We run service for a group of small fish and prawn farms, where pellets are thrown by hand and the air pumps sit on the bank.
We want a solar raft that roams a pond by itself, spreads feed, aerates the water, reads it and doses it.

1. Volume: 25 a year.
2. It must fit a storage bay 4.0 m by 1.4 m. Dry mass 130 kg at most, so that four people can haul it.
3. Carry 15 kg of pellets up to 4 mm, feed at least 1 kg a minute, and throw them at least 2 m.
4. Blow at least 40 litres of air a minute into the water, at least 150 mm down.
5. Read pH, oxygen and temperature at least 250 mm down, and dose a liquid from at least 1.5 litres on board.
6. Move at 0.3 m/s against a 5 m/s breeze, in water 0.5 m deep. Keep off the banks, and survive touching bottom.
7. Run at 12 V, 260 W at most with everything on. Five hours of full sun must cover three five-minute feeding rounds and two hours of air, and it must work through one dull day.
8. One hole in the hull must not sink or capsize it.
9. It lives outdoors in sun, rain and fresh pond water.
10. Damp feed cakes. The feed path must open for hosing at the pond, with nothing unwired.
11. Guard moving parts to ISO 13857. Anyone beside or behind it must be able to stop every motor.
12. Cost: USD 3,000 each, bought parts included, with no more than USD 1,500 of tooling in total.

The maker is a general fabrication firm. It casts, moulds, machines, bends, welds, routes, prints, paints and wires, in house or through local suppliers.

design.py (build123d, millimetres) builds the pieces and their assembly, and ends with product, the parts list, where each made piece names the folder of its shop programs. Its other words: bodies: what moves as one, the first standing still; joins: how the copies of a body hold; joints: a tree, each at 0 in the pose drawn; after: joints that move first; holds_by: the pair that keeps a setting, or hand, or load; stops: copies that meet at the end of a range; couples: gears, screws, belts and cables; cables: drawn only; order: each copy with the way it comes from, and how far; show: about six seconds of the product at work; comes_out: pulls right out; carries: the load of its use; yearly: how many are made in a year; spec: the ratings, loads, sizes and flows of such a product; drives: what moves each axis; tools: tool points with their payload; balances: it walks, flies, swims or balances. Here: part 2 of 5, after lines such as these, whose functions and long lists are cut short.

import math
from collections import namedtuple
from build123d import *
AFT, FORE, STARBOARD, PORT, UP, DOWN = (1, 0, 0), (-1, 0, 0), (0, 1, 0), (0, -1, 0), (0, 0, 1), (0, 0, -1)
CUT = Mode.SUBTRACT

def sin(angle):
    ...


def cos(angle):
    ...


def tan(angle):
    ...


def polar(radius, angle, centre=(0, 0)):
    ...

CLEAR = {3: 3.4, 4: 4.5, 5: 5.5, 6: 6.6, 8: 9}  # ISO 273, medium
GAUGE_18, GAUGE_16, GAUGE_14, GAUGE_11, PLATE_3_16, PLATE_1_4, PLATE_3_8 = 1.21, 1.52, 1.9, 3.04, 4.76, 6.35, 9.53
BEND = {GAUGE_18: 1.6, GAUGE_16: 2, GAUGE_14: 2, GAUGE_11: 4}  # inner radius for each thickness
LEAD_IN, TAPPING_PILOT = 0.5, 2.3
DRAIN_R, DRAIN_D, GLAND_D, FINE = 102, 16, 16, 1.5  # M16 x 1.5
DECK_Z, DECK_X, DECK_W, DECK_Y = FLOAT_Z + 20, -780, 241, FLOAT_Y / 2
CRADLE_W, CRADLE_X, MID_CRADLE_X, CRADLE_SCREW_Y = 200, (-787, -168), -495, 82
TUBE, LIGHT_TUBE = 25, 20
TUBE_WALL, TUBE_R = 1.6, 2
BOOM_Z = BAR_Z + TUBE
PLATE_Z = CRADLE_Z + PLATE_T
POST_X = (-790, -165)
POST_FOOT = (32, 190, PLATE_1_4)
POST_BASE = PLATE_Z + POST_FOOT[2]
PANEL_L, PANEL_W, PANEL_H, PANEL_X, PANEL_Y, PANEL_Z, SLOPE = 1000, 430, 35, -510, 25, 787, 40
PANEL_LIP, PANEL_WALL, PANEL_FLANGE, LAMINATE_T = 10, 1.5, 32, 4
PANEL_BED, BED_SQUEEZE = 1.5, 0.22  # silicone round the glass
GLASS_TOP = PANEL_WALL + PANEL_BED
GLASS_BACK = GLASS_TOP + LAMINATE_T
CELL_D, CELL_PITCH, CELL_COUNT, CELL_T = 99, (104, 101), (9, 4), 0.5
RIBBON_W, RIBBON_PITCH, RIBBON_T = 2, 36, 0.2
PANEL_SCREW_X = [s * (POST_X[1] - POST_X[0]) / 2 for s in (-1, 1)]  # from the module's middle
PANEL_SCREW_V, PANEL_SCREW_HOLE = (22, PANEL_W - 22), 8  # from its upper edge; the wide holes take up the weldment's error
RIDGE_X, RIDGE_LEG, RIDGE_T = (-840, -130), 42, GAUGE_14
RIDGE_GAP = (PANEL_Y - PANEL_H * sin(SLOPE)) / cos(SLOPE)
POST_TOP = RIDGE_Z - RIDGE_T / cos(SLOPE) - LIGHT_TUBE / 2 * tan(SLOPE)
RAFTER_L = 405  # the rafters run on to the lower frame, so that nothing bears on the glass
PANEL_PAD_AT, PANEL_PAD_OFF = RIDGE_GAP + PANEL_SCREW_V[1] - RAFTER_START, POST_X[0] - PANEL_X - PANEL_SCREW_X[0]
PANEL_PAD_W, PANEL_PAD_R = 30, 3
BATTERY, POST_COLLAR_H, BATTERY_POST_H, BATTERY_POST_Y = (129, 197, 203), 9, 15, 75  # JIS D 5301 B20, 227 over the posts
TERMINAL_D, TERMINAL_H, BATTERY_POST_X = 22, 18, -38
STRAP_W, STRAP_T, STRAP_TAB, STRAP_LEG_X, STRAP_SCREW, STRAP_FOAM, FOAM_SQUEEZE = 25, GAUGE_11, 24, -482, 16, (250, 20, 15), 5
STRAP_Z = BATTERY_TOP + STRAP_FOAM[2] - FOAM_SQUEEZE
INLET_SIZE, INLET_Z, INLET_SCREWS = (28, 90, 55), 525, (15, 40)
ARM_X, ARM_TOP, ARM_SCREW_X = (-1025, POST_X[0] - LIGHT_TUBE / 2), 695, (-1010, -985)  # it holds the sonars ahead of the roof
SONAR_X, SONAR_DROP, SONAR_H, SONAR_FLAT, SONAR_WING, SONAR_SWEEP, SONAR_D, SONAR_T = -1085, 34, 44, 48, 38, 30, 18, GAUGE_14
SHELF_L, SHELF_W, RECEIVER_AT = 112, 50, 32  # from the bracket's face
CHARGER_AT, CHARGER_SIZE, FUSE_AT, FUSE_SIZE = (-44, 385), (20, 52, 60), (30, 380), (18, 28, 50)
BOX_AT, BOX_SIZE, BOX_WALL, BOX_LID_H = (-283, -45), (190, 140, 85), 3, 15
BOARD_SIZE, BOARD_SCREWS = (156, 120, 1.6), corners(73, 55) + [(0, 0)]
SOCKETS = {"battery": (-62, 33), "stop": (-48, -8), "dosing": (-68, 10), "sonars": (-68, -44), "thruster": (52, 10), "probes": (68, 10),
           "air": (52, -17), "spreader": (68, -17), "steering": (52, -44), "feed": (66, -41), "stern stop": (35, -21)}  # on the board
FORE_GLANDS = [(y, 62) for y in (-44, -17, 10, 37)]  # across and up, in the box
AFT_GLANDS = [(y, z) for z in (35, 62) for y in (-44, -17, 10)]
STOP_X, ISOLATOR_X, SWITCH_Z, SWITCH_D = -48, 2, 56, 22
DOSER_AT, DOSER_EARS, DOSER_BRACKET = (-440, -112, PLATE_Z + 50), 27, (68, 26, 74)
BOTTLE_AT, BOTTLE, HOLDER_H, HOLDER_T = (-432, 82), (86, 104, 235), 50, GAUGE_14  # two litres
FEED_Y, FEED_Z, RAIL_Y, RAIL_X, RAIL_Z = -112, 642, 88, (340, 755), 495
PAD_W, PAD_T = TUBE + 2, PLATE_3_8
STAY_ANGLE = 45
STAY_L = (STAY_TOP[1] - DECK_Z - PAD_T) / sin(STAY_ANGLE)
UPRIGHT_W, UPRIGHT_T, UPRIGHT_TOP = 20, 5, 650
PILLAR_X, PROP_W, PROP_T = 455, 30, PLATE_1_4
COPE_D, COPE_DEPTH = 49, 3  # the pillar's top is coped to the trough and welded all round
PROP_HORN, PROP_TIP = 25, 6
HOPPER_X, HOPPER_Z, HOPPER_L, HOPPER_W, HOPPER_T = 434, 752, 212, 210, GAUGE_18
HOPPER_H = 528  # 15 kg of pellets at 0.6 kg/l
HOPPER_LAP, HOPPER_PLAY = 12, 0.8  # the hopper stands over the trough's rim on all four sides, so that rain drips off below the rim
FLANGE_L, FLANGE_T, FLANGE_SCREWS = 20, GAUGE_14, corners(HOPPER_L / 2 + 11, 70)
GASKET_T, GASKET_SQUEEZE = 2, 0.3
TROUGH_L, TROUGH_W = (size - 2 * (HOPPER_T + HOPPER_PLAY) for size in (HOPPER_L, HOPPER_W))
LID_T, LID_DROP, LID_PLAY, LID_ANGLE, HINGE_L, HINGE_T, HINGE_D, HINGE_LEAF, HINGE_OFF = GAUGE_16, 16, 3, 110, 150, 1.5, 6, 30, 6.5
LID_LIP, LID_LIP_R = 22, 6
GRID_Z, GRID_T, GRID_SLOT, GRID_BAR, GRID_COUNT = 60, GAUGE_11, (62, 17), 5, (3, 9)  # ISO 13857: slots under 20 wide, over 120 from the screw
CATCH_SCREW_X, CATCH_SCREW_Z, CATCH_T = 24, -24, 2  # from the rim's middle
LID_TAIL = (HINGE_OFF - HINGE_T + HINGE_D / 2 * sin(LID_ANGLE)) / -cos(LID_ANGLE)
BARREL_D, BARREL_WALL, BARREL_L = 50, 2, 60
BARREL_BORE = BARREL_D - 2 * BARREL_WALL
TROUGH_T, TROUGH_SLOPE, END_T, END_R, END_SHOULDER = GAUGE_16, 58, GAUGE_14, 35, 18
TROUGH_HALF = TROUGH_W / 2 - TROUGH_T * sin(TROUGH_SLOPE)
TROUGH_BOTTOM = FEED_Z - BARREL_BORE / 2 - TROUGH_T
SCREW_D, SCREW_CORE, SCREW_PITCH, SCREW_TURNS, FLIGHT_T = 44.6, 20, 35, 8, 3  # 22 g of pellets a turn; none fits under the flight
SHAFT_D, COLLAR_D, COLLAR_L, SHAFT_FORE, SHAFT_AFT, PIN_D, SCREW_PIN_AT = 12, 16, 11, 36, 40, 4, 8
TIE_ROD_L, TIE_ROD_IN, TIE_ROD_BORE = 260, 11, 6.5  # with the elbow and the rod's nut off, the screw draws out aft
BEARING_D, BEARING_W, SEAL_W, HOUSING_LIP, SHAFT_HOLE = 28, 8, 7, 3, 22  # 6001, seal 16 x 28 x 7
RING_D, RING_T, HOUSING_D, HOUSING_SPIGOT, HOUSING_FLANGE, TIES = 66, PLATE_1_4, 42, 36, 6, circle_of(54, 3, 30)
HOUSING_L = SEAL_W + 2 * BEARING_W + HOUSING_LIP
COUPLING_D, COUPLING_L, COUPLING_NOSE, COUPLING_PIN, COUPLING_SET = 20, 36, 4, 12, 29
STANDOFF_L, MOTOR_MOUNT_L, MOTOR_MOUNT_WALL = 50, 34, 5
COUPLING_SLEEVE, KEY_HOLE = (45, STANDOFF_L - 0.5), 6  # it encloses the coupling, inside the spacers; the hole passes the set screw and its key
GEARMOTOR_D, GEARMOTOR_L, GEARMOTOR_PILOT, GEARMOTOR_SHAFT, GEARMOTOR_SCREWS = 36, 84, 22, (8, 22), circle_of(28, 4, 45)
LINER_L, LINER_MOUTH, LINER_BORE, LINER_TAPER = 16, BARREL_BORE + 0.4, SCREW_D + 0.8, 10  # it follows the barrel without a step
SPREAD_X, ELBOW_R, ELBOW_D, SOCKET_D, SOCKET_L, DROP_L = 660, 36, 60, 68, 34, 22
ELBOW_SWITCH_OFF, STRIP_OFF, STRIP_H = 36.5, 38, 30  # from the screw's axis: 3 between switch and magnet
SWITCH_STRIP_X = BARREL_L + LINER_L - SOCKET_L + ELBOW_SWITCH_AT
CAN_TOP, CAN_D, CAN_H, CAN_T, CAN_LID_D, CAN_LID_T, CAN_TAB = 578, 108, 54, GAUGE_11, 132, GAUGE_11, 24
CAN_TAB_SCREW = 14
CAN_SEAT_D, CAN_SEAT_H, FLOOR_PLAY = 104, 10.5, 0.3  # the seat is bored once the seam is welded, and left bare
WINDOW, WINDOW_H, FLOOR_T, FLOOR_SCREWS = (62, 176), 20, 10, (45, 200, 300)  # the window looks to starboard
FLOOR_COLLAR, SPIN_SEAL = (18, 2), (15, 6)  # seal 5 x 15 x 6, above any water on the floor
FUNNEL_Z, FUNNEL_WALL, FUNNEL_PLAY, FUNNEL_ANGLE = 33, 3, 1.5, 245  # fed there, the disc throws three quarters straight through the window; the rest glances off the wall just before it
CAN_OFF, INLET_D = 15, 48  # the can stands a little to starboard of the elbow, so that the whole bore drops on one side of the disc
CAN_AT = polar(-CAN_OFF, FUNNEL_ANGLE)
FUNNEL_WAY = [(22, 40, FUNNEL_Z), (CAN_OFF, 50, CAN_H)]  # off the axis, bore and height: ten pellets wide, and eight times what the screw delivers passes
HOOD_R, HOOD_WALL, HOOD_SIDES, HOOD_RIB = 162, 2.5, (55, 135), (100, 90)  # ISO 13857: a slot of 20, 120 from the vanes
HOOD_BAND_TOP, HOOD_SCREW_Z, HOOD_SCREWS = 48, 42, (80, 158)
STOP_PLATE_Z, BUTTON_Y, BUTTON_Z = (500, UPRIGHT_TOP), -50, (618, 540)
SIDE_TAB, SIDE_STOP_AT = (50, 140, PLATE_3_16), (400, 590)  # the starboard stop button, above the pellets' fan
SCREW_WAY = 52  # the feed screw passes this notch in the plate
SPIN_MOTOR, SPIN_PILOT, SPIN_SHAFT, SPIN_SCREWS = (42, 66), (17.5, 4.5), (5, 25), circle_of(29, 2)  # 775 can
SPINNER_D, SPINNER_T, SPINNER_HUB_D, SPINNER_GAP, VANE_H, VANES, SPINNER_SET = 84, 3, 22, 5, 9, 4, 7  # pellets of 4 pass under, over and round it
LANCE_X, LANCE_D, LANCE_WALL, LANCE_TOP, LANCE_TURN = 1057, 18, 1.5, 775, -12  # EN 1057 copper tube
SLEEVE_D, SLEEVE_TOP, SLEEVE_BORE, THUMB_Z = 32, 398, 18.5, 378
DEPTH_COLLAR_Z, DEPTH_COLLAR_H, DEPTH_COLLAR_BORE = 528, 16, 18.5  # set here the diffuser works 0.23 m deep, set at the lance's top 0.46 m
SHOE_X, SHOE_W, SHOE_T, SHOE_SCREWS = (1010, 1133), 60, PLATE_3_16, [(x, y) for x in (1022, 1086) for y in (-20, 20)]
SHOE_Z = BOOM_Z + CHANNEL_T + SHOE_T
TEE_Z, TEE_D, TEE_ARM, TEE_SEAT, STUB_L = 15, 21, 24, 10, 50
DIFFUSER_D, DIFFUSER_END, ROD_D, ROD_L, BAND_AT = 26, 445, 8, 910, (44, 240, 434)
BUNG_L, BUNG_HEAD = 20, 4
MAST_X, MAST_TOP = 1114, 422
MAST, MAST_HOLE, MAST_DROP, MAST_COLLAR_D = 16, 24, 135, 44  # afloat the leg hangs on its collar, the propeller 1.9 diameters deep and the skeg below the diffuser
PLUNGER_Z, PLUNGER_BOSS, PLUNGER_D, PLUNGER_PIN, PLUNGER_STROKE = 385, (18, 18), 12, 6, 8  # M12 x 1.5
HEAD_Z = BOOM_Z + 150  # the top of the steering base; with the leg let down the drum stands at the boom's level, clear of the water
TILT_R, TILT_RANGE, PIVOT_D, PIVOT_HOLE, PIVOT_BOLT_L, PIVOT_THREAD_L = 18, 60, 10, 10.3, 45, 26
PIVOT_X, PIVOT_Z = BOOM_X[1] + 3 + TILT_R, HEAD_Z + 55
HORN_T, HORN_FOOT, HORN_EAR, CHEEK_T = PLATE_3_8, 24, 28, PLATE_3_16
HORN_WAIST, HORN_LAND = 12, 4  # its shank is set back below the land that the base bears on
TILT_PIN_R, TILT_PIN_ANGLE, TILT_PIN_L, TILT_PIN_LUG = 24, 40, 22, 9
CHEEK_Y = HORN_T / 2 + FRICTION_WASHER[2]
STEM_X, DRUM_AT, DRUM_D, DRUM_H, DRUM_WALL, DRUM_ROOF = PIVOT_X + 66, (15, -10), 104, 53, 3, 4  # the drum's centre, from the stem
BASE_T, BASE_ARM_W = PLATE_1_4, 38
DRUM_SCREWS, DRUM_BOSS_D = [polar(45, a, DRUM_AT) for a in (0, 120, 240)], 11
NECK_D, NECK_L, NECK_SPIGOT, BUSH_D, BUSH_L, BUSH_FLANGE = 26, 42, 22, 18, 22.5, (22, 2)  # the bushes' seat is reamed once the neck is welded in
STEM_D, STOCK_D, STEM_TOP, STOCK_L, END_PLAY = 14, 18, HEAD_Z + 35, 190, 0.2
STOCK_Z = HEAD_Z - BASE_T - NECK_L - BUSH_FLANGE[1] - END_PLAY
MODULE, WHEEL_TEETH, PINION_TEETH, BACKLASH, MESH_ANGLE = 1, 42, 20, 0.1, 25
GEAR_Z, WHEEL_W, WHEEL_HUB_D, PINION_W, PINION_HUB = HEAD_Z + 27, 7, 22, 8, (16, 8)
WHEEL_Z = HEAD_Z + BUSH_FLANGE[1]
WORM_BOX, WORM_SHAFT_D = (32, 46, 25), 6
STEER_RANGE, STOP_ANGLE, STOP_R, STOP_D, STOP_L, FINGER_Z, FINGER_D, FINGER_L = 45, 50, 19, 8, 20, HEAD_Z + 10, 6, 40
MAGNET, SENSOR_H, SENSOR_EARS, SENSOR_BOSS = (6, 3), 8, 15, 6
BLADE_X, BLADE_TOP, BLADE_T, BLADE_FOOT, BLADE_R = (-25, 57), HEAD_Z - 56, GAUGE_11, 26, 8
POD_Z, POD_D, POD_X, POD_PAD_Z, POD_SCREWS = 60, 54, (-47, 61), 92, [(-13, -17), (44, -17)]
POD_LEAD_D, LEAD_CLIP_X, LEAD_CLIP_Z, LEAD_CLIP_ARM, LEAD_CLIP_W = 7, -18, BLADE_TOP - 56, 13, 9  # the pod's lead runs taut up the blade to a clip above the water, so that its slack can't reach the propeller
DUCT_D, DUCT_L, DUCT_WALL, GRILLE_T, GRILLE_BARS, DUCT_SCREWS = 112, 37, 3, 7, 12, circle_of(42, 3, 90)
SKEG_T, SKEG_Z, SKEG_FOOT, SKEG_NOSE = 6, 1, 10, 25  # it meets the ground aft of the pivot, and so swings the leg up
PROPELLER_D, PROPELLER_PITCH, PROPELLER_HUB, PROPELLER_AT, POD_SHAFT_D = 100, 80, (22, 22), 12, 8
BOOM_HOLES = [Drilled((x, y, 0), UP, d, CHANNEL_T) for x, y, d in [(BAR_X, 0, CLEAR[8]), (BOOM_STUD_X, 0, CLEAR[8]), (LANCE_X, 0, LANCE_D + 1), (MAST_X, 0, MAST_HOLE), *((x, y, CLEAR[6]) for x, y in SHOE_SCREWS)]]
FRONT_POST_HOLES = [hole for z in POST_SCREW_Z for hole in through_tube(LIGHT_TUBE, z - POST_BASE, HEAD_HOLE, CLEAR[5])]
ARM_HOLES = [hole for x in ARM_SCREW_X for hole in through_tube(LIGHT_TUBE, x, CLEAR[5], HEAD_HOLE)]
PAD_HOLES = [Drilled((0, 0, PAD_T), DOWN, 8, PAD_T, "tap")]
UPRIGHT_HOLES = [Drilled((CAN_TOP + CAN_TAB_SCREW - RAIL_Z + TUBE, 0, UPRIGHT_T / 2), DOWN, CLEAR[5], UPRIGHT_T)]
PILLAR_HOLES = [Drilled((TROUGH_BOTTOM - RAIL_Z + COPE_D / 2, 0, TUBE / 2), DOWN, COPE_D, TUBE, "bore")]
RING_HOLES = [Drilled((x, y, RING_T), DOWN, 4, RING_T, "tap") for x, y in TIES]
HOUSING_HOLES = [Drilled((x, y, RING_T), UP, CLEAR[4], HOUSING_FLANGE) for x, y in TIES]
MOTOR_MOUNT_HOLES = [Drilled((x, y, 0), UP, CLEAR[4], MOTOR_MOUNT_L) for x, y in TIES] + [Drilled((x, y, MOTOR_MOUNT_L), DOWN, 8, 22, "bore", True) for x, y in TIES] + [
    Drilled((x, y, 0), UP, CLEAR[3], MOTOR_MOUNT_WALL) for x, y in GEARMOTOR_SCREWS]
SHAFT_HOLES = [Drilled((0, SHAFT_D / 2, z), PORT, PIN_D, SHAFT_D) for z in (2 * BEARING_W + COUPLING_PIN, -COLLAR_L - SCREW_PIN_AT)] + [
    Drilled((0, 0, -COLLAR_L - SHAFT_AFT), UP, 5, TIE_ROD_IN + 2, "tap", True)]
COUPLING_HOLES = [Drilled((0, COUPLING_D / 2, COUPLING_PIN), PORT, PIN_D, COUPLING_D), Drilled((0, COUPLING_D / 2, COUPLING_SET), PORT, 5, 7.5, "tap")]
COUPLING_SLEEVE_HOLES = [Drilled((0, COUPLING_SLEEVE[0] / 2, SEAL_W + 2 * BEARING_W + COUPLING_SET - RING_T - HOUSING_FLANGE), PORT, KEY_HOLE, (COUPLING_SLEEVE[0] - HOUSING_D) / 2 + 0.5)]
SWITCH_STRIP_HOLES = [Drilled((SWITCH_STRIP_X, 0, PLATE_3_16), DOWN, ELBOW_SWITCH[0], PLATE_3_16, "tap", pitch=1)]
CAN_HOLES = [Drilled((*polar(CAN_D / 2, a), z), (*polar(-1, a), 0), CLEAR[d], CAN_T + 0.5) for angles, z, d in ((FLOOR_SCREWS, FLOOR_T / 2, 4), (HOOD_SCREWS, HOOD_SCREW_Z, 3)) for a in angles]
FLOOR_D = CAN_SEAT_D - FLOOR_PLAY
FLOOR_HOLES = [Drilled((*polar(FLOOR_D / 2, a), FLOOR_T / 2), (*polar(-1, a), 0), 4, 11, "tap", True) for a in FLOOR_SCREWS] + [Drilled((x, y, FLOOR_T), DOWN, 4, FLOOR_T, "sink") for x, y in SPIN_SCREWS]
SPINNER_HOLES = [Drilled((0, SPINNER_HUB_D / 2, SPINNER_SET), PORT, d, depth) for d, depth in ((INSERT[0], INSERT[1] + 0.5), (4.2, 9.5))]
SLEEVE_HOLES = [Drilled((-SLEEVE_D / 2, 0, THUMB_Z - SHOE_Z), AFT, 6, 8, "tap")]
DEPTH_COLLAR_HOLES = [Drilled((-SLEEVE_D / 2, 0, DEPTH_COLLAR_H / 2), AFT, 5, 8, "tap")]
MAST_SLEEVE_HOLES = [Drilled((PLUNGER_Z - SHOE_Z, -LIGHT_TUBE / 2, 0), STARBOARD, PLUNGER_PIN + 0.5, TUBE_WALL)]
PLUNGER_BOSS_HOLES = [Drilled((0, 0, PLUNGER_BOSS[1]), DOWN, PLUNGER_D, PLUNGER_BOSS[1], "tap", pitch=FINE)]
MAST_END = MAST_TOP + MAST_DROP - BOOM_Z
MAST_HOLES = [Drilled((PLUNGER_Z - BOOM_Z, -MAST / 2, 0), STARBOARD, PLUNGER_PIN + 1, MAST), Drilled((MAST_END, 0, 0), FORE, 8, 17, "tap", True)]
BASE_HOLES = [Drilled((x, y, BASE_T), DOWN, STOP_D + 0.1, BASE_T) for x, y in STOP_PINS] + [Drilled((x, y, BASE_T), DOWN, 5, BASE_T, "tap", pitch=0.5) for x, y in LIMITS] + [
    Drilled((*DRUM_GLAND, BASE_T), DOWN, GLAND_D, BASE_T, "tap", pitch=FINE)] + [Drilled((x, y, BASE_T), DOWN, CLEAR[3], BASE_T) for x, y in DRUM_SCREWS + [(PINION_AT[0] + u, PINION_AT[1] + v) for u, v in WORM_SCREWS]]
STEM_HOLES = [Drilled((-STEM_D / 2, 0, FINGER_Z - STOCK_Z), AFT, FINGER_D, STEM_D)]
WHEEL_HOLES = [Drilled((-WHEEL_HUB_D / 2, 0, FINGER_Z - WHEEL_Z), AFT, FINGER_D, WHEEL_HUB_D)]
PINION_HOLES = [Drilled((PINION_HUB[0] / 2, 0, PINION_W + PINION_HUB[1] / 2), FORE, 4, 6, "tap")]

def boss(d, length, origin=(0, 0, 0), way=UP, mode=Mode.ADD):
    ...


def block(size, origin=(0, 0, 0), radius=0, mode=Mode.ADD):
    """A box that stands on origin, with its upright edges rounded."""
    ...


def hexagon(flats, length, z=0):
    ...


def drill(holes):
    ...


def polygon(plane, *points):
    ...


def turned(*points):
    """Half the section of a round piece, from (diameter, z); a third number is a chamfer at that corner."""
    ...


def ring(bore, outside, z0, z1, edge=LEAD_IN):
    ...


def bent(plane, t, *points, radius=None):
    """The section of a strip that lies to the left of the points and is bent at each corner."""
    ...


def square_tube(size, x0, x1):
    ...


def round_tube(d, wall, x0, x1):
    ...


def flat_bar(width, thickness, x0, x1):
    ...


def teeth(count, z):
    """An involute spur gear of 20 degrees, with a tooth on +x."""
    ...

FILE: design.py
def make_battery_strap():
    post, top = POST_X[0] + LIGHT_TUBE / 2, STRAP_Z - PLATE_Z
    with BuildPart() as strap:
        extrude(bent(Plane.XZ, STRAP_T, (post, top + STRAP_TAB), (post, top), (STRAP_LEG_X, top), (STRAP_LEG_X, 0), (STRAP_LEG_X + STRAP_TAB, 0)), STRAP_W / 2, both=True)
        boss(CLEAR[5], STRAP_T, (post, 0, top + STRAP_SCREW), AFT, CUT)
        boss(CLEAR[4], STRAP_T, (STRAP_LEG_X + STRAP_SCREW, 0, 0), UP, CUT)
    return strap.part


def make_post_foot():
    with BuildPart() as foot:
        block(POST_FOOT, radius=4)
        with Locations([(0, s * CRADLE_SCREW_Y, POST_FOOT[2]) for s in (-1, 1)]):
            Hole(CLEAR[8] / 2)
    return foot.part


def make_front_post():
    with BuildPart() as post:
        square_tube(LIGHT_TUBE, 0, POST_TOP - POST_BASE)
        drill(FRONT_POST_HOLES)
    return post.part


def make_rear_post():
    with BuildPart() as post:
        square_tube(LIGHT_TUBE, 0, POST_TOP - POST_BASE)
    return post.part


def make_rafter():
    with BuildPart() as rafter:
        square_tube(LIGHT_TUBE, -LIGHT_TUBE, RAFTER_L)
        split(bisect_by=Plane((0, 0, 0), z_dir=(cos(SLOPE), 0, sin(SLOPE))))
    return rafter.part


def make_panel_pad():
    """It lies on a rafter's end, under the module's frame, and reaches forward to the frame's screw."""
    length = LIGHT_TUBE / 2 + PANEL_PAD_OFF + PANEL_PAD_W / 2
    with BuildPart() as pad:
        block((length, PANEL_PAD_W, RIDGE_T), ((length - LIGHT_TUBE) / 2, 0, 0), PANEL_PAD_R)
        boss(PANEL_SCREW_HOLE, RIDGE_T, (PANEL_PAD_OFF, 0, 0), mode=CUT)
    return pad.part


def make_ridge():
    with BuildPart() as ridge:
        eave = lambda s, v: (s * v * cos(SLOPE), -v * sin(SLOPE))
        extrude(bent(Plane.YZ.offset(RIDGE_X[0]), RIDGE_T, eave(1, RIDGE_LEG), (0, 0), eave(-1, RIDGE_LEG)), RIDGE_X[1] - RIDGE_X[0], dir=AFT)
        for s in (-1, 1):
            for x in PANEL_SCREW_X:
                boss(PANEL_SCREW_HOLE, RIDGE_T, (PANEL_X + x, *eave(s, RIDGE_GAP + PANEL_SCREW_V[0])), (0, -s * sin(SLOPE), -cos(SLOPE)), CUT)
    return ridge.part


def make_sonar_arm():
    with BuildPart() as arm:
        square_tube(LIGHT_TUBE, *ARM_X)
        drill(ARM_HOLES)
    return arm.part


SONARS = [((0, 0, 0), FORE)] + [((SONAR_WING * 0.55 * sin(SONAR_SWEEP), s * (SONAR_FLAT + SONAR_WING * 0.55 * cos(SONAR_SWEEP)), 0), (-cos(SONAR_SWEEP), s * sin(SONAR_SWEEP), 0)) for s in (-1, 1)]


def make_sonar_bracket():
    """Its shelf lies on the arm and carries the position receiver."""
    t, shelf = SONAR_T, SONAR_DROP + SONAR_T
    with BuildPart() as bracket:
        tip = lambda s: (SONAR_WING * sin(SONAR_SWEEP), s * (SONAR_FLAT + SONAR_WING * cos(SONAR_SWEEP)))
        extrude(bent(Plane.XY, t, tip(1), (0, SONAR_FLAT), (0, -SONAR_FLAT), tip(-1)), SONAR_H / 2, both=True)
        extrude(bent(Plane.XZ, t, (SHELF_L, shelf), (0, shelf), (0, 0)), SHELF_W / 2, both=True)
        for spot, way in SONARS + [((RECEIVER_AT, 0, shelf), UP)]:
            boss(SONAR_D + 0.5, t, spot, tuple(-Vector(way)), CUT)
        for x in ARM_SCREW_X:
            boss(CLEAR[5], t, (x - SONAR_X, 0, shelf), DOWN, CUT)
    return bracket.part


def make_doser_bracket():
    width, foot, height = DOSER_BRACKET
    with BuildPart() as bracket:
        extrude(bent(Plane.YZ, GAUGE_14, (0, height), (0, 0), (foot, 0)), width / 2, both=True)
        for x, d in ((0, 30), (-DOSER_EARS, CLEAR[3]), (DOSER_EARS, CLEAR[3])):
            boss(d, GAUGE_14, (x, 0, DOSER_AT[2] - PLATE_Z), STARBOARD, CUT)
    return bracket.part


def make_bottle_holder():
    t, corner = HOLDER_T, HOLDER_T + BEND[HOLDER_T] + 0.5
    x, y = BOTTLE[0] / 2 + t + 0.5, BOTTLE[1] / 2 + t + 0.5
    with BuildPart() as holder:
        for plane, half, other in ((Plane.XZ, x, y), (Plane.YZ, y, x)):
            extrude(bent(plane, t, (-half, HOLDER_H), (-half, 0), (half, 0), (half, HOLDER_H)), other - corner, both=True)
    return holder.part


def make_controller_board():
    with BuildPart() as board:
        block(BOARD_SIZE)
        with Locations([(x, y, BOARD_SIZE[2]) for x, y in BOARD_SCREWS]):
            Hole(3.2 / 2)
    return board.part


# ---------------------------------------------------------------- stand
def make_stand_leg():
    with BuildPart() as leg:
        square_tube(TUBE, 0, RAIL_Z - TUBE - DECK_Z - PAD_T)
    return leg.part


def make_stand_rail():
    with BuildPart() as rail:
        square_tube(TUBE, *RAIL_X)
    return rail.part


def make_stand_rung():
    with BuildPart() as rung:
        square_tube(TUBE, -RAIL_Y + TUBE / 2, RAIL_Y - TUBE / 2)
    return rung.part


def make_stand_stay():
    with BuildPart() as stay:
        square_tube(LIGHT_TUBE, -LIGHT_TUBE, STAY_L + LIGHT_TUBE)
        split(bisect_by=Plane((0, 0, 0), z_dir=(cos(STAY_ANGLE), 0, sin(STAY_ANGLE))))
        split(bisect_by=Plane((STAY_L, 0, 0), z_dir=(-sin(STAY_ANGLE), 0, cos(STAY_ANGLE))))
    return stay.part


def make_leg_pad():
    with BuildPart() as pad:
        block((PAD_W, PAD_W, PAD_T), radius=TUBE_R)
        drill(PAD_HOLES)
    return pad.part


def make_stay_pad():
    with BuildPart() as pad:
        block((PAD_W, 2 * PAD_W, PAD_T), (0, PAD_W / 2, 0), TUBE_R)
        drill(PAD_HOLES)
    return pad.part


def make_upright():
    with BuildPart() as upright:
        flat_bar(UPRIGHT_W, UPRIGHT_T, 0, UPRIGHT_TOP - RAIL_Z + TUBE)
        drill(UPRIGHT_HOLES)
    return upright.part


def make_stop_plate():
    """It closes the stand aft, between the uprights; y is the height."""
    low, high = STOP_PLATE_Z
    with BuildPart() as plate:
        block((2 * RAIL_Y + UPRIGHT_W, high - low, GAUGE_14), (0, (low + high) / 2, 0), 4)
        with Locations([(s * RAIL_Y, CAN_TOP + CAN_TAB_SCREW, GAUGE_14) for s in (-1, 1)]):
            Hole(CLEAR[5] / 2)
        with Locations([(BUTTON_Y, z, GAUGE_14) for z in BUTTON_Z]):
            Hole(SWITCH_D / 2 + 0.2)
        with BuildSketch():
            with Locations((0, FEED_Z + SCREW_WAY / 2)):
                SlotCenterToCenter(SCREW_WAY, SCREW_WAY, 90)
        extrude(amount=GAUGE_14, mode=CUT)
        fillet([edge for edge in plate.edges().filter_by(Axis.Z).group_by(Axis.Y)[-1] if abs(edge.center().X) < SCREW_WAY], 4)
    return plate.part


def make_stop_tab():
    """It stands on the starboard rail; the origin is the button's axis, y is up."""
    width, height, t = SIDE_TAB
    with BuildPart() as tab:
        block(SIDE_TAB, (0, (width - height) / 2, 0), 4)
        boss(SWITCH_D + 0.4, t, mode=CUT)
    return tab.part


def make_trough_prop():
    """A fork that cradles the trough and laps on the front rung; y is up from the screw's axis."""
    r, rung = FEED_Z - TROUGH_BOTTOM, RAIL_Z - FEED_Z
    root = polar(r, TROUGH_SLOPE - 90)
    horn = polar(PROP_HORN, TROUGH_SLOPE, root)
    side = [root, horn, polar(PROP_TIP, TROUGH_SLOPE - 90, horn), (PROP_W / 2, -r - PROP_HORN), (PROP_W / 2, rung + TUBE), (PROP_W, rung), (PROP_W, rung - TUBE)]
    with BuildPart() as prop:
        with BuildSketch():
            with BuildLine():
                Polyline(*side, *((-x, y) for x, y in side[::-1]))
                ThreePointArc((-root[0], root[1]), (0, -r), root)
            make_face()
        extrude(amount=PROP_T, dir=UP)
    return prop.part


def make_trough_pillar():
    with BuildPart() as pillar:
        square_tube(TUBE, 0, TROUGH_BOTTOM - RAIL_Z + COPE_DEPTH)
        drill(PILLAR_HOLES)
    return pillar.part


# ---------------------------------------------------------------- hopper
def make_trough():
    apex = -BARREL_BORE / 2 / cos(TROUGH_SLOPE)
    rim = apex + TROUGH_HALF * tan(TROUGH_SLOPE)
    with BuildPart() as trough:
        extrude(bent(Plane.YZ, TROUGH_T, (TROUGH_HALF, rim), (0, apex), (-TROUGH_HALF, rim), radius=BARREL_BORE / 2), TROUGH_L / 2 - END_T, both=True)
    return trough.part


def make_trough_end(hole):
    """The outer face lies at x = 0. The top stands up inside the hopper."""
    top, half = HOPPER_Z + HOPPER_LAP - FEED_Z, TROUGH_W / 2
    shoulder = top - END_SHOULDER
    side = math.degrees(math.atan2(shoulder, half) - math.acos(END_R / math.hypot(half, shoulder)))
    with BuildPart() as end:
        with BuildSketch(Plane.YZ):
            with BuildLine():
                Polyline(polar(END_R, side), (half, shoulder), (half, top), (-half, top), (-half, shoulder), polar(END_R, 180 - side))
                ThreePointArc(polar(END_R, 180 - side), (0, -END_R), polar(END_R, side))
            make_face()
            Circle(hole / 2, mode=CUT)
        extrude(amount=END_T, dir=FORE)
    return end.part


def make_trough_front():
    return make_trough_end(SHAFT_HOLE)


def make_trough_back():
    return make_trough_end(BARREL_BORE)


def make_switch_strip():
    """It reaches aft from the trough's back, beside the elbow; y is up from the screw's axis."""
    length = SWITCH_STRIP_X + 10
    with BuildPart() as strip:
        block((length, STRIP_H, PLATE_3_16), (length / 2, STRIP_H / 2 - 10, 0))
        drill(SWITCH_STRIP_HOLES)
    return strip.part


def flange_strip(root, thickness):
    """A strip along the hopper's front, from the wall that lies so far before its middle."""
    tip = HOPPER_L / 2 + FLANGE_L
    with BuildPart() as strip:
        block((tip - root, HOPPER_W, thickness), (-(root + tip) / 2, 0, 0))
        fillet(strip.edges().filter_by(Axis.Z).group_by(Axis.X)[0], 3)
        with Locations([(x, y, thickness) for x, y in FLANGE_SCREWS[:2]]):
            Hole(CLEAR[5] / 2)
    return strip.part


def make_trough_flange():
    return flange_strip(TROUGH_L / 2, FLANGE_T)


def make_hopper_gasket():
    return flange_strip(TROUGH_L / 2, GASKET_T)


def make_hopper_flange():
    return flange_strip(HOPPER_L / 2, FLANGE_T)


def make_hopper_half():
    """The front and the port wall; turned round, it is the other two. The corner seams are welded from rim to foot."""
    t, x, y = HOPPER_T, HOPPER_L / 2, HOPPER_W / 2
    with BuildPart() as half:
        extrude(bent(Plane.XY, t, (-x, y - t), (-x, -y), (x, -y)), HOPPER_H, dir=UP)
        for s in (-1, 1):  # for the lid's catch; in the other half the hinge is plug-welded through them
            boss(CLEAR[3], t, (s * CATCH_SCREW_X, -y, HOPPER_H + CATCH_SCREW_Z), STARBOARD, CUT)
    return half.part


def make_hopper_grid():
    """It keeps hands off the screw, and lumps out of it."""
    with BuildPart() as grid:
        with BuildSketch():
            RectangleRounded(HOPPER_L - 2 * HOPPER_T - 0.2, HOPPER_W - 2 * HOPPER_T - 0.2, 3)
            with GridLocations(GRID_SLOT[0] + GRID_BAR, GRID_SLOT[1] + GRID_BAR, *GRID_COUNT):
                SlotOverall(*GRID_SLOT, mode=CUT)
        extrude(amount=GRID_T)
    return grid.part


def make_hopper_lid():
    """It is lifted by the lip on its port skirt. Its tail, beyond the hinge, stops it a little past upright."""
    t, x, y = LID_T, HOPPER_L / 2 + LID_PLAY, HOPPER_W / 2 + LID_PLAY
    corner, hinge = BEND[t] + 0.5, HOPPER_W / 2 + HINGE_OFF
    with BuildPart() as lid:
        extrude(bent(Plane.YZ, t, (-y - LID_LIP, -LID_DROP), (-y, -LID_DROP), (-y, 0), (hinge + LID_TAIL, 0)), x - corner, both=True)
        fillet(lid.edges().filter_by(Axis.Z).group_by(Axis.Y)[0], LID_LIP_R)
        extrude(bent(Plane.XZ.offset(y - corner), t, (-x, -LID_DROP), (-x, 0), (x, 0), (x, -LID_DROP)), y - corner + HOPPER_W / 2, dir=STARBOARD)
    return lid.part


def make_barrel():
    with BuildPart() as barrel:
        round_tube(BARREL_D, BARREL_WALL, 0, BARREL_L)
    return barrel.part


# ---------------------------------------------------------------- feed screw; z points forward on all but the screw and its liner
def make_housing_ring():
    with BuildPart() as pad:
        boss(RING_D, RING_T)
        boss(HOUSING_SPIGOT + 0.3, RING_T, mode=CUT)
        drill(RING_HOLES)
    return pad.part


def make_bearing_housing():
    seat, flange, c = HOUSING_L - HOUSING_LIP, RING_T + HOUSING_FLANGE, LEAD_IN
    with BuildPart() as housing:
        revolve(turned((BEARING_D, 0, c), (HOUSING_SPIGOT, 0, c), (HOUSING_SPIGOT, RING_T), (RING_D, RING_T, c), (RING_D, flange, c), (HOUSING_D, flange),
                       (HOUSING_D, HOUSING_L, 1), (BEARING_D - 4, HOUSING_L), (BEARING_D - 4, seat), (BEARING_D, seat)), Axis.Z)
        drill(HOUSING_HOLES)
    return housing.part


def make_screw_shaft():
    c, aft = LEAD_IN, -COLLAR_L - SHAFT_AFT
    with BuildPart() as shaft:
        revolve(turned((0, aft), (SHAFT_D, aft, c), (SHAFT_D, -COLLAR_L), (COLLAR_D, -COLLAR_L, 1), (COLLAR_D, 0), (SHAFT_D, 0), (SHAFT_D, SHAFT_FORE, c), (0, SHAFT_FORE)), Axis.Z)
        drill(SHAFT_HOLES)
    return shaft.part


def make_coupling():
    c, step, large, small = LEAD_IN, SHAFT_FORE - 2 * BEARING_W + 1, SHAFT_D + 0.04, GEARMOTOR_SHAFT[0] + 0.02
    with BuildPart() as coupling:
        revolve(turned((large, 0, c), (COLLAR_D, 0), (COLLAR_D, COUPLING_NOSE), (COUPLING_D, COUPLING_NOSE, c), (COUPLING_D, COUPLING_L, c), (small, COUPLING_L, c), (small, step), (large, step)), Axis.Z)
        drill(COUPLING_HOLES)
    return coupling.part


def make_coupling_sleeve():
    with BuildPart() as sleeve:
        revolve(ring(HOUSING_D - 0.05, COUPLING_SLEEVE[0], 0, COUPLING_SLEEVE[1]), Axis.Z)
        drill(COUPLING_SLEEVE_HOLES)
    return sleeve.part


def make_motor_mount():
    c, pilot, room = LEAD_IN, GEARMOTOR_PILOT + 0.05, GEARMOTOR_D + 1
    with BuildPart() as mount:
        revolve(turned((pilot, 0), (RING_D, 0, 1), (RING_D, MOTOR_MOUNT_L, 1), (room, MOTOR_MOUNT_L, c), (room, MOTOR_MOUNT_WALL), (pilot, MOTOR_MOUNT_WALL, c)), Axis.Z)
        drill(MOTOR_MOUNT_HOLES)
    return mount.part

def make_feed_screw():
    """Right-handed. The flight is a helical strip, one turn at a time. An open slot takes the shaft's cross pin."""
    lobe = 360 * FLIGHT_T / SCREW_PITCH
    with BuildSketch() as section:
        with BuildLine():
            flight = CenterArc((0, 0), SCREW_D / 2, -lobe / 2, lobe)
            core = CenterArc((0, 0), SCREW_CORE / 2, lobe / 2, 360 - lobe)
            Line(flight @ 1, core @ 0)
            Line(core @ 1, flight @ 0)
        make_face()
    turn = Solid.extrude_linear_with_rotation(section.face(), (0, 0, 0), (0, 0, SCREW_PITCH), 360)
    with BuildPart() as screw:
        with Locations([(0, 0, k * SCREW_PITCH) for k in range(SCREW_TURNS)]):
            add(turn)
        boss(SHAFT_D + 0.3, SHAFT_AFT + 1, mode=CUT)
        boss(TIE_ROD_BORE, SCREW_TURNS * SCREW_PITCH, mode=CUT)
        block((PIN_D + 0.3, SCREW_CORE + 1, SCREW_PIN_AT + PIN_D / 2 + 0.5), mode=CUT)
    return screw.part


def make_outlet_liner():
    """The screw's outer bearing, in the elbow's socket."""
    c, seat = LEAD_IN, BARREL_D - 0.2
    with BuildPart() as liner:
        revolve(turned((LINER_MOUTH, 0), (seat, 0, c), (seat, LINER_L, c), (LINER_BORE, LINER_L, c), (LINER_BORE, LINER_TAPER)), Axis.Z)
    return liner.part


# ---------------------------------------------------------------- spreader
def make_down_pipe():
    with BuildPart() as pipe:
        round_tube(BARREL_D, BARREL_WALL, 0, DROP_L)
    return pipe.part


def make_spreader_lid():
    """The origin is under the elbow."""
    t, back, w = CAN_LID_T, RAIL_X[1] - SPREAD_X, UPRIGHT_W / 2
    root = back - UPRIGHT_W
    with BuildPart() as lid:
        boss(CAN_LID_D, t, (*CAN_AT, 0))
        for s in (-1, 1):
            extrude(polygon(Plane.XY, (0, s * 2 * w), (root, s * (RAIL_Y - w)), (root, s * (RAIL_Y + w)), (root - w, s * (RAIL_Y + w)), (0, s * 4.5 * w)), t, dir=UP)
            extrude(bent(Plane.XZ.offset(-s * RAIL_Y), t, (root, 0), (back, 0), (back, t + CAN_TAB)), w, both=True)
            boss(CLEAR[5], t, (back, s * RAIL_Y, t + CAN_TAB_SCREW), FORE, CUT)
        boss(INLET_D, t, mode=CUT)
    return lid.part


def make_spreader_can():
    with BuildPart() as can:
        revolve(ring(CAN_D - 2 * CAN_T, CAN_D, 0, CAN_H, 0), Axis.Z)
        revolve(turned((0, 0), (CAN_SEAT_D + 2 * LEAD_IN, 0), (CAN_SEAT_D, LEAD_IN), (CAN_SEAT_D, CAN_SEAT_H), (0, CAN_SEAT_H)), Axis.Z, mode=CUT)
        extrude(polygon(Plane.XY.offset(FLOOR_T), (0, 0), *(polar(CAN_D, a) for a in (WINDOW[0], sum(WINDOW) / 2, WINDOW[1]))), WINDOW_H, dir=UP, mode=CUT)
        drill(CAN_HOLES)
    return can.part


def make_feed_funnel():
    """It leads the pellets to one side of the disc, and is the ceiling over it."""
    d, wall = CAN_D - 2 * CAN_T - FUNNEL_PLAY, FUNNEL_WALL
    rings = lambda way, more: [Pos(*polar(off, FUNNEL_ANGLE), z) * Face(Wire.make_circle(bore / 2 + more)) for off, bore, z in way]
    with BuildPart() as funnel:
        revolve(turned((0, FUNNEL_Z), (d, FUNNEL_Z), (d, CAN_H, 1), (d - 2 * wall, CAN_H), (d - 2 * wall, FUNNEL_Z + wall), (0, FUNNEL_Z + wall)), Axis.Z)
        loft(rings(FUNNEL_WAY, wall))
        loft(rings(FUNNEL_WAY, 0), mode=CUT)
        for a in HOOD_SCREWS:
            boss(8, 14, (*polar(d / 2 - 1, a), HOOD_SCREW_Z), (*polar(-1, a), 0))
            boss(TAPPING_PILOT, 16, (*polar(d / 2, a), HOOD_SCREW_Z), (*polar(-1, a), 0), CUT)
    return funnel.part


def hood_plan(grow):
    """The fan's way out of the window, or with its side walls."""
    edges = [polar(grow, side + turn, polar(CAN_D / 2, a)) for a, side, turn in zip(WINDOW, HOOD_SIDES, (-90, 90))]
    tips = [polar(2 * HOOD_R, side, edge) for side, edge in zip(HOOD_SIDES, edges)]
    roots = [polar(-2 * HOOD_WALL, side, edge) for side, edge in zip(HOOD_SIDES, edges)]
    with BuildSketch() as plan:
        Polygon(roots[0], *tips, roots[1], align=None)
        Circle(HOOD_R, mode=Mode.INTERSECT)
        Circle(CAN_D / 2, mode=CUT)
    return plan.sketch


def make_spreader_hood():
    """A flat chute that keeps fingers from the vanes and rain from the can."""
    t, (rib_angle, rib_start) = HOOD_WALL, HOOD_RIB
    with BuildPart() as hood:
        extrude(Pos(0, 0, FLOOR_T - t) * hood_plan(t), WINDOW_H + 2 * t, dir=UP)
        extrude(Pos(0, 0, FLOOR_T) * hood_plan(0), WINDOW_H, dir=UP, mode=CUT)
        with BuildSketch(Plane.XY.offset(FLOOR_T)):
            with PolarLocations((rib_start + HOOD_R - t) / 2, 1, rib_angle):
                SlotOverall(HOOD_R - t - rib_start, t)
        extrude(amount=WINDOW_H)
        revolve(ring(CAN_D, CAN_D + 2 * t, FLOOR_T + WINDOW_H, HOOD_BAND_TOP, 0).rotate(Axis.Z, WINDOW[0]), Axis.Z, WINDOW[1] - WINDOW[0])
        for a in HOOD_SCREWS:
            boss(CLEAR[3], 2 * t, (*polar(CAN_D / 2 + t, a), HOOD_SCREW_Z), (*polar(-1, a), 0), CUT)
    return hood.part


def make_spreader_floor():
    c, pilot, step, collar, top = LEAD_IN, SPIN_PILOT[0] + 0.1, SPIN_PILOT[1] + 0.5, FLOOR_COLLAR[0], FLOOR_T + FLOOR_COLLAR[1]
    with BuildPart() as floor:
        revolve(turned((pilot, 0, c), (FLOOR_D, 0, c), (FLOOR_D, FLOOR_T, c), (collar, FLOOR_T), (collar, top, c), (SPIN_SEAL[0], top, c), (SPIN_SEAL[0], step), (pilot, step)), Axis.Z)
        drill(FLOOR_HOLES)
    return floor.part


def make_spinner():
    """Seen from above, it turns clockwise."""
    with BuildPart() as spinner:
        boss(SPINNER_D, SPINNER_T)
        boss(SPINNER_HUB_D, SPINNER_T + VANE_H)
        with BuildSketch(Plane.XY.offset(SPINNER_T)):
            with PolarLocations(0, VANES, 45):
                Rectangle(SPINNER_D / 2 - 0.2, SPINNER_T, align=(Align.MIN, Align.CENTER))
        extrude(amount=VANE_H)
        boss(SPIN_SHAFT[0] + 0.2, SPIN_SHAFT[1] - FLOOR_T - SPINNER_GAP, mode=CUT)
        drill(SPINNER_HOLES)
    return spinner.part


# ---------------------------------------------------------------- air lance
def make_sleeve_shoe():
    with BuildPart() as shoe:
        block((SHOE_X[1] - SHOE_X[0], SHOE_W, SHOE_T), (sum(SHOE_X) / 2, 0, 0), 4)
        for hole in BOOM_HOLES[2:3] + BOOM_HOLES[4:]:
            boss(hole.d, SHOE_T, hole.at, UP, CUT)
        block((MAST + 1, MAST + 1, SHOE_T), (MAST_X, 0, 0), mode=CUT)
    return shoe.part


def make_lance_sleeve():
    with BuildPart() as sleeve:
        revolve(ring(SLEEVE_BORE, SLEEVE_D, 0, SLEEVE_TOP - SHOE_Z), Axis.Z)
        drill(SLEEVE_HOLES)
    return sleeve.part


def make_depth_collar():
    with BuildPart() as collar:
        revolve(ring(DEPTH_COLLAR_BORE, SLEEVE_D, 0, DEPTH_COLLAR_H), Axis.Z)
        drill(DEPTH_COLLAR_HOLES)
    return collar.part


def make_lance():
    with BuildPart() as lance:
        round_tube(LANCE_D, LANCE_WALL, 0, LANCE_TOP - TEE_Z - TEE_SEAT)
    return lance.part


def make_diffuser_stub():
    with BuildPart() as stub:
        round_tube(LANCE_D, LANCE_WALL, 0, STUB_L)
    return stub.part


def make_diffuser_rod():
    with BuildPart() as rod:
        boss(ROD_D, ROD_L, (-ROD_L / 2, 0, 0), AFT)
    return rod.part


def make_diffuser_bung():
    with BuildPart() as bung:
        revolve(turned((0, -BUNG_L), (LANCE_D, -BUNG_L, 1), (LANCE_D, 0), (DIFFUSER_D - 2, 0), (DIFFUSER_D - 2, BUNG_HEAD, 1), (0, BUNG_HEAD)), Axis.Z)
    return bung.part


# ---------------------------------------------------------------- steering leg; x and y count from the stem
def make_mast_sleeve():
    with BuildPart() as sleeve:
        square_tube(LIGHT_TUBE, 0, MAST_TOP - SHOE_Z)
        drill(MAST_SLEEVE_HOLES)
    return sleeve.part


def make_plunger_boss():
    with BuildPart() as lug:
        boss(*PLUNGER_BOSS)
        chamfer(lug.edges().filter_by(GeomType.CIRCLE), LEAD_IN)
        drill(PLUNGER_BOSS_HOLES)
    return lug.part


def make_mast():
    """Square, so that it holds the leg's heading at any height."""
    with BuildPart() as mast:
        flat_bar(MAST, MAST, -HORN_FOOT, MAST_END)
        drill(MAST_HOLES)
    return mast.part


def make_mast_collar():
    """The leg's lower stop, and the grip to lift it by."""
    with BuildPart() as collar:
        boss(MAST_COLLAR_D, BASE_T)
        boss(CLEAR[8], BASE_T, mode=CUT)
    return collar.part


def make_tilt_horn():
    """It carries the pivot round the boom's end; the origin is the pivot, y is up. Thrust bears on its aft edge, and its ear ends the tilt."""
    r, mast, boom = TILT_R, MAST_X + MAST / 2 - PIVOT_X, BOOM_Z - PIVOT_Z
    foot, ear = boom - HORN_FOOT, TILT_PIN_R * cos(TILT_PIN_ANGLE + TILT_RANGE) - STOP_D / 2
    w, land = HORN_WAIST, HEAD_Z - BASE_T - HORN_LAND - PIVOT_Z
    with BuildPart() as horn:
        with BuildSketch() as side:
            Polygon((mast, foot), (r - HORN_FOOT, foot), (r - w, boom - w), (r - w, land - w), (r, land), (r, 0), (ear, 0), (ear, HORN_EAR), (-r, HORN_EAR), (-r, boom), (mast, boom), align=None)
            fillet(side.vertices().group_by(Axis.Y)[-1], 2)
            fillet(side.vertices().sort_by_distance((-r, boom))[0], 2.5)
            Circle(r)
            Circle(PIVOT_HOLE / 2, mode=CUT)
        extrude(amount=HORN_T)
    return horn.part


def make_tilt_cheek():
    """One side of the steering base's fork; the origin is the pivot, y is up."""
    pin, splay = polar(TILT_PIN_R, TILT_PIN_ANGLE), math.degrees(math.acos((TILT_R - TILT_PIN_LUG) / TILT_PIN_R))
    with BuildPart() as cheek:
        with BuildSketch():
            Rectangle(2 * TILT_R, PIVOT_Z - HEAD_Z, align=(Align.CENTER, Align.MAX))
            Circle(TILT_R)
            Polygon(polar(TILT_R, TILT_PIN_ANGLE - splay), polar(TILT_PIN_LUG, TILT_PIN_ANGLE - splay, pin), polar(TILT_PIN_LUG, TILT_PIN_ANGLE + splay, pin), polar(TILT_R, TILT_PIN_ANGLE + splay), align=None)
            with Locations(pin):
                Circle(TILT_PIN_LUG)
                Circle(STOP_D / 2 + 0.1, mode=CUT)
            Circle(PIVOT_HOLE / 2, mode=CUT)
        extrude(amount=CHEEK_T)
    return cheek.part


def make_steering_base():
    """Its arm is slotted for the horn."""
    pivot = PIVOT_X - STEM_X
    with BuildPart() as base:
        with BuildSketch() as plan:
            with Locations(DRUM_AT):
                Circle(DRUM_D / 2)
            Rectangle(TILT_R - pivot, BASE_ARM_W, align=(Align.MAX, Align.CENTER))
            fillet(plan.vertices().group_by(Axis.X)[0], 4)
            Circle(NECK_SPIGOT / 2 + 0.1, mode=CUT)
            with Locations((pivot, 0)):
                Rectangle(2 * TILT_R, 2 * CHEEK_Y, mode=CUT)
        extrude(amount=BASE_T)
        drill(BASE_HOLES)
    return base.part


def make_neck():
    c = LEAD_IN
    with BuildPart() as neck:
        revolve(turned((BUSH_D, -NECK_L, c), (NECK_D, -NECK_L, c), (NECK_D, 0), (NECK_SPIGOT, 0), (NECK_SPIGOT, BASE_T, 0.3), (BUSH_D, BASE_T, c)), Axis.Z)
    return neck.part


def make_stem_bush():
    c, bore, seat = LEAD_IN, STEM_D + 0.2, BUSH_D + 0.08
    with BuildPart() as bush:
        revolve(turned((bore, -BUSH_L, 0.3), (seat, -BUSH_L, c), (seat, 0), (BUSH_FLANGE[0], 0), (BUSH_FLANGE[0], BUSH_FLANGE[1], 0.3), (bore, BUSH_FLANGE[1], 0.3)), Axis.Z)
    return bush.part


def make_stem():
    c, top = LEAD_IN, STEM_TOP - STOCK_Z
    with BuildPart() as stem:
        revolve(turned((0, -STOCK_L), (STOCK_D, -STOCK_L, c), (STOCK_D, 0), (STEM_D - 0.02, 0), (STEM_D - 0.02, top, 1), (MAGNET[0] + 0.1, top), (MAGNET[0] + 0.1, top - MAGNET[1]), (0, top - MAGNET[1])), Axis.Z)
        drill(STEM_HOLES)
    return stem.part


def make_steering_wheel():
    """Its hub is the leg's thrust collar."""
    hub = GEAR_Z - WHEEL_Z
    with BuildPart() as wheel:
        revolve(ring(STEM_D, WHEEL_HUB_D, 0, hub + WHEEL_W, 0), Axis.Z)
        extrude(teeth(WHEEL_TEETH, hub), WHEEL_W)
        boss(STEM_D, hub + WHEEL_W, mode=CUT)
        chamfer(wheel.edges().group_by(Axis.Z)[0], LEAD_IN)
        drill(WHEEL_HOLES)
    return wheel.part


def make_steering_pinion():
    with BuildPart() as pinion:
        extrude(teeth(PINION_TEETH, 0), PINION_W)
        boss(PINION_HUB[0], PINION_W + PINION_HUB[1])
        boss(WORM_SHAFT_D, PINION_W + PINION_HUB[1], mode=CUT)
        chamfer(pinion.edges().group_by(Axis.Z)[-1], LEAD_IN)
        drill(PINION_HOLES)
    return pinion.part


def drum_rim():
    with BuildSketch() as rim:
        with Locations(DRUM_AT):
            Circle(DRUM_D / 2)
            Circle(DRUM_D / 2 - DRUM_WALL, mode=CUT)
        with Locations(DRUM_SCREWS):
            Circle(DRUM_BOSS_D / 2)
        fillet([v for v in rim.vertices() if min((Vector(v) - Vector(p)).length for p in DRUM_SCREWS) < DRUM_BOSS_D and abs((Vector(v) - Vector(DRUM_AT)).length - DRUM_D / 2 + DRUM_WALL) < 0.01], 2)
    return rim.sketch


def make_drum():
    ceiling, pilot = DRUM_H - DRUM_ROOF, TAPPING_PILOT
    with BuildPart() as drum:
        extrude(drum_rim(), ceiling)
        boss(DRUM_D, DRUM_ROOF, (*DRUM_AT, ceiling))
        chamfer(drum.edges().sort_by(Axis.Z)[-1], 1.5)
        for x, y in DRUM_SCREWS:
            boss(pilot, 12, (x, y, 0), UP, CUT)
        for s in (-1, 1):
            boss(8, SENSOR_BOSS, (0, s * SENSOR_EARS, ceiling), DOWN)
            boss(pilot, SENSOR_BOSS + 2, (0, s * SENSOR_EARS, ceiling - SENSOR_BOSS), UP, CUT)
    return drum.part


def make_drum_gasket():
    with BuildPart() as gasket:
        extrude(drum_rim(), GASKET_T)
        with Locations([(x, y, GASKET_T) for x, y in DRUM_SCREWS]):
            Hole(CLEAR[3] / 2)
    return gasket.part


def make_blade():
    t, top = BLADE_T, BLADE_TOP - POD_PAD_Z
    with BuildPart() as blade:
        extrude(bent(Plane.YZ.offset(BLADE_X[0]), t, (-BLADE_FOOT, 0), (t / 2, 0), (t / 2, top)), BLADE_X[1] - BLADE_X[0], dir=AFT)
        fillet(blade.edges().filter_by(Axis.Y).group_by(Axis.Z)[-1], BLADE_R)
        block((STOCK_D + 0.2, 2 * t, STOCK_L), (0, 0, STOCK_Z - STOCK_L - POD_PAD_Z), mode=CUT)
        for x, y in POD_SCREWS:
            boss(CLEAR[5], t, (x, y, 0), UP, CUT)
        boss(CLEAR[4], t, (LEAD_CLIP_X, t / 2, LEAD_CLIP_Z - POD_PAD_Z), PORT, CUT)
    return blade.part


def make_propeller_guard():
    """A ring round the propeller, a grille before it that keeps weed out, and a skeg under the pod."""
    stem, foot, belly, rim = -POD_X[1], SKEG_Z - POD_Z, -POD_D / 2 - 0.3, 1 - DUCT_D / 2
    with BuildPart() as guard:
        revolve(ring(DUCT_D - 2 * DUCT_WALL, DUCT_D, 0, DUCT_L, 0.8), Axis.Z)
        with BuildSketch():
            Circle(POD_D / 2)
            with PolarLocations(POD_D / 2 - 1, GRILLE_BARS, 15):
                Rectangle((DUCT_D - POD_D) / 2, DUCT_WALL, align=(Align.MIN, Align.CENTER))
            Circle(POD_SHAFT_D, mode=CUT)
            with Locations(DUCT_SCREWS):
                Circle(CLEAR[3] / 2, mode=CUT)
        extrude(amount=GRILLE_T)
        extrude(polygon(Plane.YZ, (belly + 1, GRILLE_T), (belly + 1, 0), (belly, 0), (belly, stem - SKEG_NOSE), (foot, stem - SKEG_FOOT / 2), (foot, stem + SKEG_FOOT / 2), (rim, 0), (rim, GRILLE_T)), SKEG_T / 2, both=True)
    return guard.part


# ---------------------------------------------------------------- bought units, at catalogue sizes
def make_drain_plug():
    with BuildPart() as plug:
        boss(DRAIN_D, 10, way=DOWN)
        boss(24, 3)
        hexagon(14, 5, 3)
    return plug.part


PANEL_NUTS = [(x, -v, -PANEL_H) for v in PANEL_SCREW_V for x in PANEL_SCREW_X]


def make_panel_frame():
    """The origin is the middle of the upper edge, on the sunny side."""
    middle, inner = (0, -PANEL_W / 2), lambda rim, h: (PANEL_L - 2 * rim, PANEL_W - 2 * rim, h)
    with BuildPart() as frame:
        block(inner(0, PANEL_H), (*middle, -PANEL_H))
        block(inner(PANEL_WALL, PANEL_H - 2 * PANEL_WALL), (*middle, PANEL_WALL - PANEL_H), mode=CUT)
        block(inner(PANEL_LIP, PANEL_WALL), (*middle, -PANEL_WALL), mode=CUT)
        block(inner(PANEL_FLANGE, PANEL_WALL), (*middle, -PANEL_H), mode=CUT)
        for nut in PANEL_NUTS:
            boss(10, 12, nut)
            boss(6, 12, nut, mode=CUT)
    return frame.part


def make_panel_laminate():
    with BuildPart() as laminate:
        block((PANEL_L - 2 * GLASS_TOP, PANEL_W - 2 * GLASS_TOP, LAMINATE_T), (0, -PANEL_W / 2, -GLASS_BACK))
    return laminate.part


def make_panel_seal():
    with BuildPart() as seal:
        s = BED_SQUEEZE
        for rim, height, mode in ((PANEL_WALL - s, LAMINATE_T + 2 * (PANEL_BED + s), Mode.ADD), (PANEL_LIP - 1, PANEL_H, CUT), (GLASS_TOP + s, LAMINATE_T - 2 * s, CUT)):
            block((PANEL_L - 2 * rim, PANEL_W - 2 * rim, height), (0, -PANEL_W / 2, -GLASS_TOP - (LAMINATE_T + height) / 2), mode=mode)
    return seal.part


def make_cell_string():
    """Thirty-six round cells and the ribbons that join them in series."""
    (du, dv), (nu, nv) = CELL_PITCH, CELL_COUNT
    face, length = Plane((0, -PANEL_W / 2, -GLASS_TOP), x_dir=AFT, z_dir=UP), du * nu + 2 * RIBBON_W
    with BuildPart() as cells:
        with BuildSketch(face):
            with GridLocations(du, dv, nu, nv):
                Circle(CELL_D / 2)
        extrude(amount=CELL_T)
        with BuildSketch(face):
            with GridLocations(0, dv, 1, nv), GridLocations(0, RIBBON_PITCH, 1, 2):
                Rectangle(length, RIBBON_W)
            with Locations([((-1) ** k * (length - RIBBON_W) / 2, dv * (k - (nv - 2) / 2)) for k in range(nv - 1)]):
                Rectangle(RIBBON_W, dv + RIBBON_PITCH)
        extrude(amount=CELL_T + RIBBON_T)
    return cells.part


PANEL_BOX_AT, PANEL_BOX = (-130, -110), (70, 50, 18)


def make_panel_box():
    with BuildPart() as box:
        block(PANEL_BOX, (*PANEL_BOX_AT, -GLASS_BACK - PANEL_BOX[2]), 5)
    return box.part


def make_battery():
    length, width, height = BATTERY
    with BuildPart() as battery:
        block((length, width, 12), radius=9)
        chamfer(battery.edges().group_by(Axis.Z)[0], 2)
        block((length - 3, width - 3, height), radius=8)
        block((length, width, 18), (0, 0, height - 18), 9)
        for s in (-1, 1):
            boss(TERMINAL_D, POST_COLLAR_H, (BATTERY_POST_X, s * BATTERY_POST_Y, height))
            with Locations((BATTERY_POST_X, s * BATTERY_POST_Y, height + POST_COLLAR_H)):
                Cone(7.5, 6.5, BATTERY_POST_H, align=(Align.CENTER, Align.CENTER, Align.MIN))
            for y in (24, 52, 80):
                boss(20, 4, (22, s * y, height))
    return battery.part


def make_battery_terminal():
    """A pinch clamp under its insulating boot."""
    with BuildPart() as terminal:
        revolve(turned((15, 0), (TERMINAL_D, 0), (TERMINAL_D, TERMINAL_H, 3), (0, TERMINAL_H), (0, BATTERY_POST_H), (13, BATTERY_POST_H)), Axis.Z)
        block((18, 12, 12), (0, 14, 1.5), 2)
    return terminal.part


def make_strap_foam():
    with BuildPart() as foam:
        block(STRAP_FOAM)
    return foam.part


def make_charge_controller():
    t, w, h = CHARGER_SIZE
    with BuildPart() as charger:
        block((h, w, t), radius=4)
        block((20, 34, 1), (10, 0, t - 1), mode=CUT)
        for y in (-14, 0, 14):
            boss(6, 1, (-14, y, t))
    return charger.part


def make_fuse_holder():
    t, w, h = FUSE_SIZE
    with BuildPart() as holder:
        block((h, w, t - 6), radius=6)
        block((h - 16, w - 8, t), radius=3)
    return holder.part


def make_charge_inlet():
    """The origin is under its back; the socket's cap looks to port."""
    depth, width, height = INLET_SIZE
    with BuildPart() as inlet:
        block(INLET_SIZE, (depth / 2, 0, 0), 4)
        boss(22, 10, (depth / 2, -width / 2, height / 2), PORT)
        for z in INLET_SCREWS:
            boss(5, 13, (0, 0, z), AFT, CUT)
    return inlet.part


RECEIVER_STUD = 12


def make_position_receiver():
    with BuildPart() as receiver:
        revolve(turned((0, -RECEIVER_STUD), (SONAR_D, -RECEIVER_STUD, 1), (SONAR_D, 0), (24, 0), (24, 30), (46, 30, 2), (46, 48, 6), (0, 48)), Axis.Z)
    return receiver.part


SONAR_L = 18


def make_sonar():
    with BuildPart() as sonar:
        revolve(turned((0, -SONAR_L), (SONAR_D, -SONAR_L, 1), (SONAR_D, 0), (SONAR_D + 4, 0), (SONAR_D + 4, 2.5, 1), (0, 2.5)), Axis.Z)
    return sonar.part


SONAR_NUT, GLAND_NUT, SWITCH_NUT, LIMIT_NUT = (SONAR_D, 24, 4), (GLAND_D, 19, 3), (SWITCH_D, 27, 4), (5, 8, 2.5)  # thread, flats, height


def make_thin_nut(d, flats, high):
    with BuildPart() as nut:
        hexagon(flats, high)
        boss(d, high, mode=CUT)
    return nut.part


GLANDS = [((s * BOX_SIZE[0] / 2, y, z), (s, 0, 0)) for s, spots in ((-1, FORE_GLANDS), (1, AFT_GLANDS)) for y, z in spots]
GLANDS += [((SOCKETS["stern stop"][0], -BOX_SIZE[1] / 2, SWITCH_Z), PORT)]
SWITCHES = [((x, -BOX_SIZE[1] / 2, SWITCH_Z), PORT) for x in (STOP_X, ISOLATOR_X)]
EAR_T, SWITCH_L = 4, 40
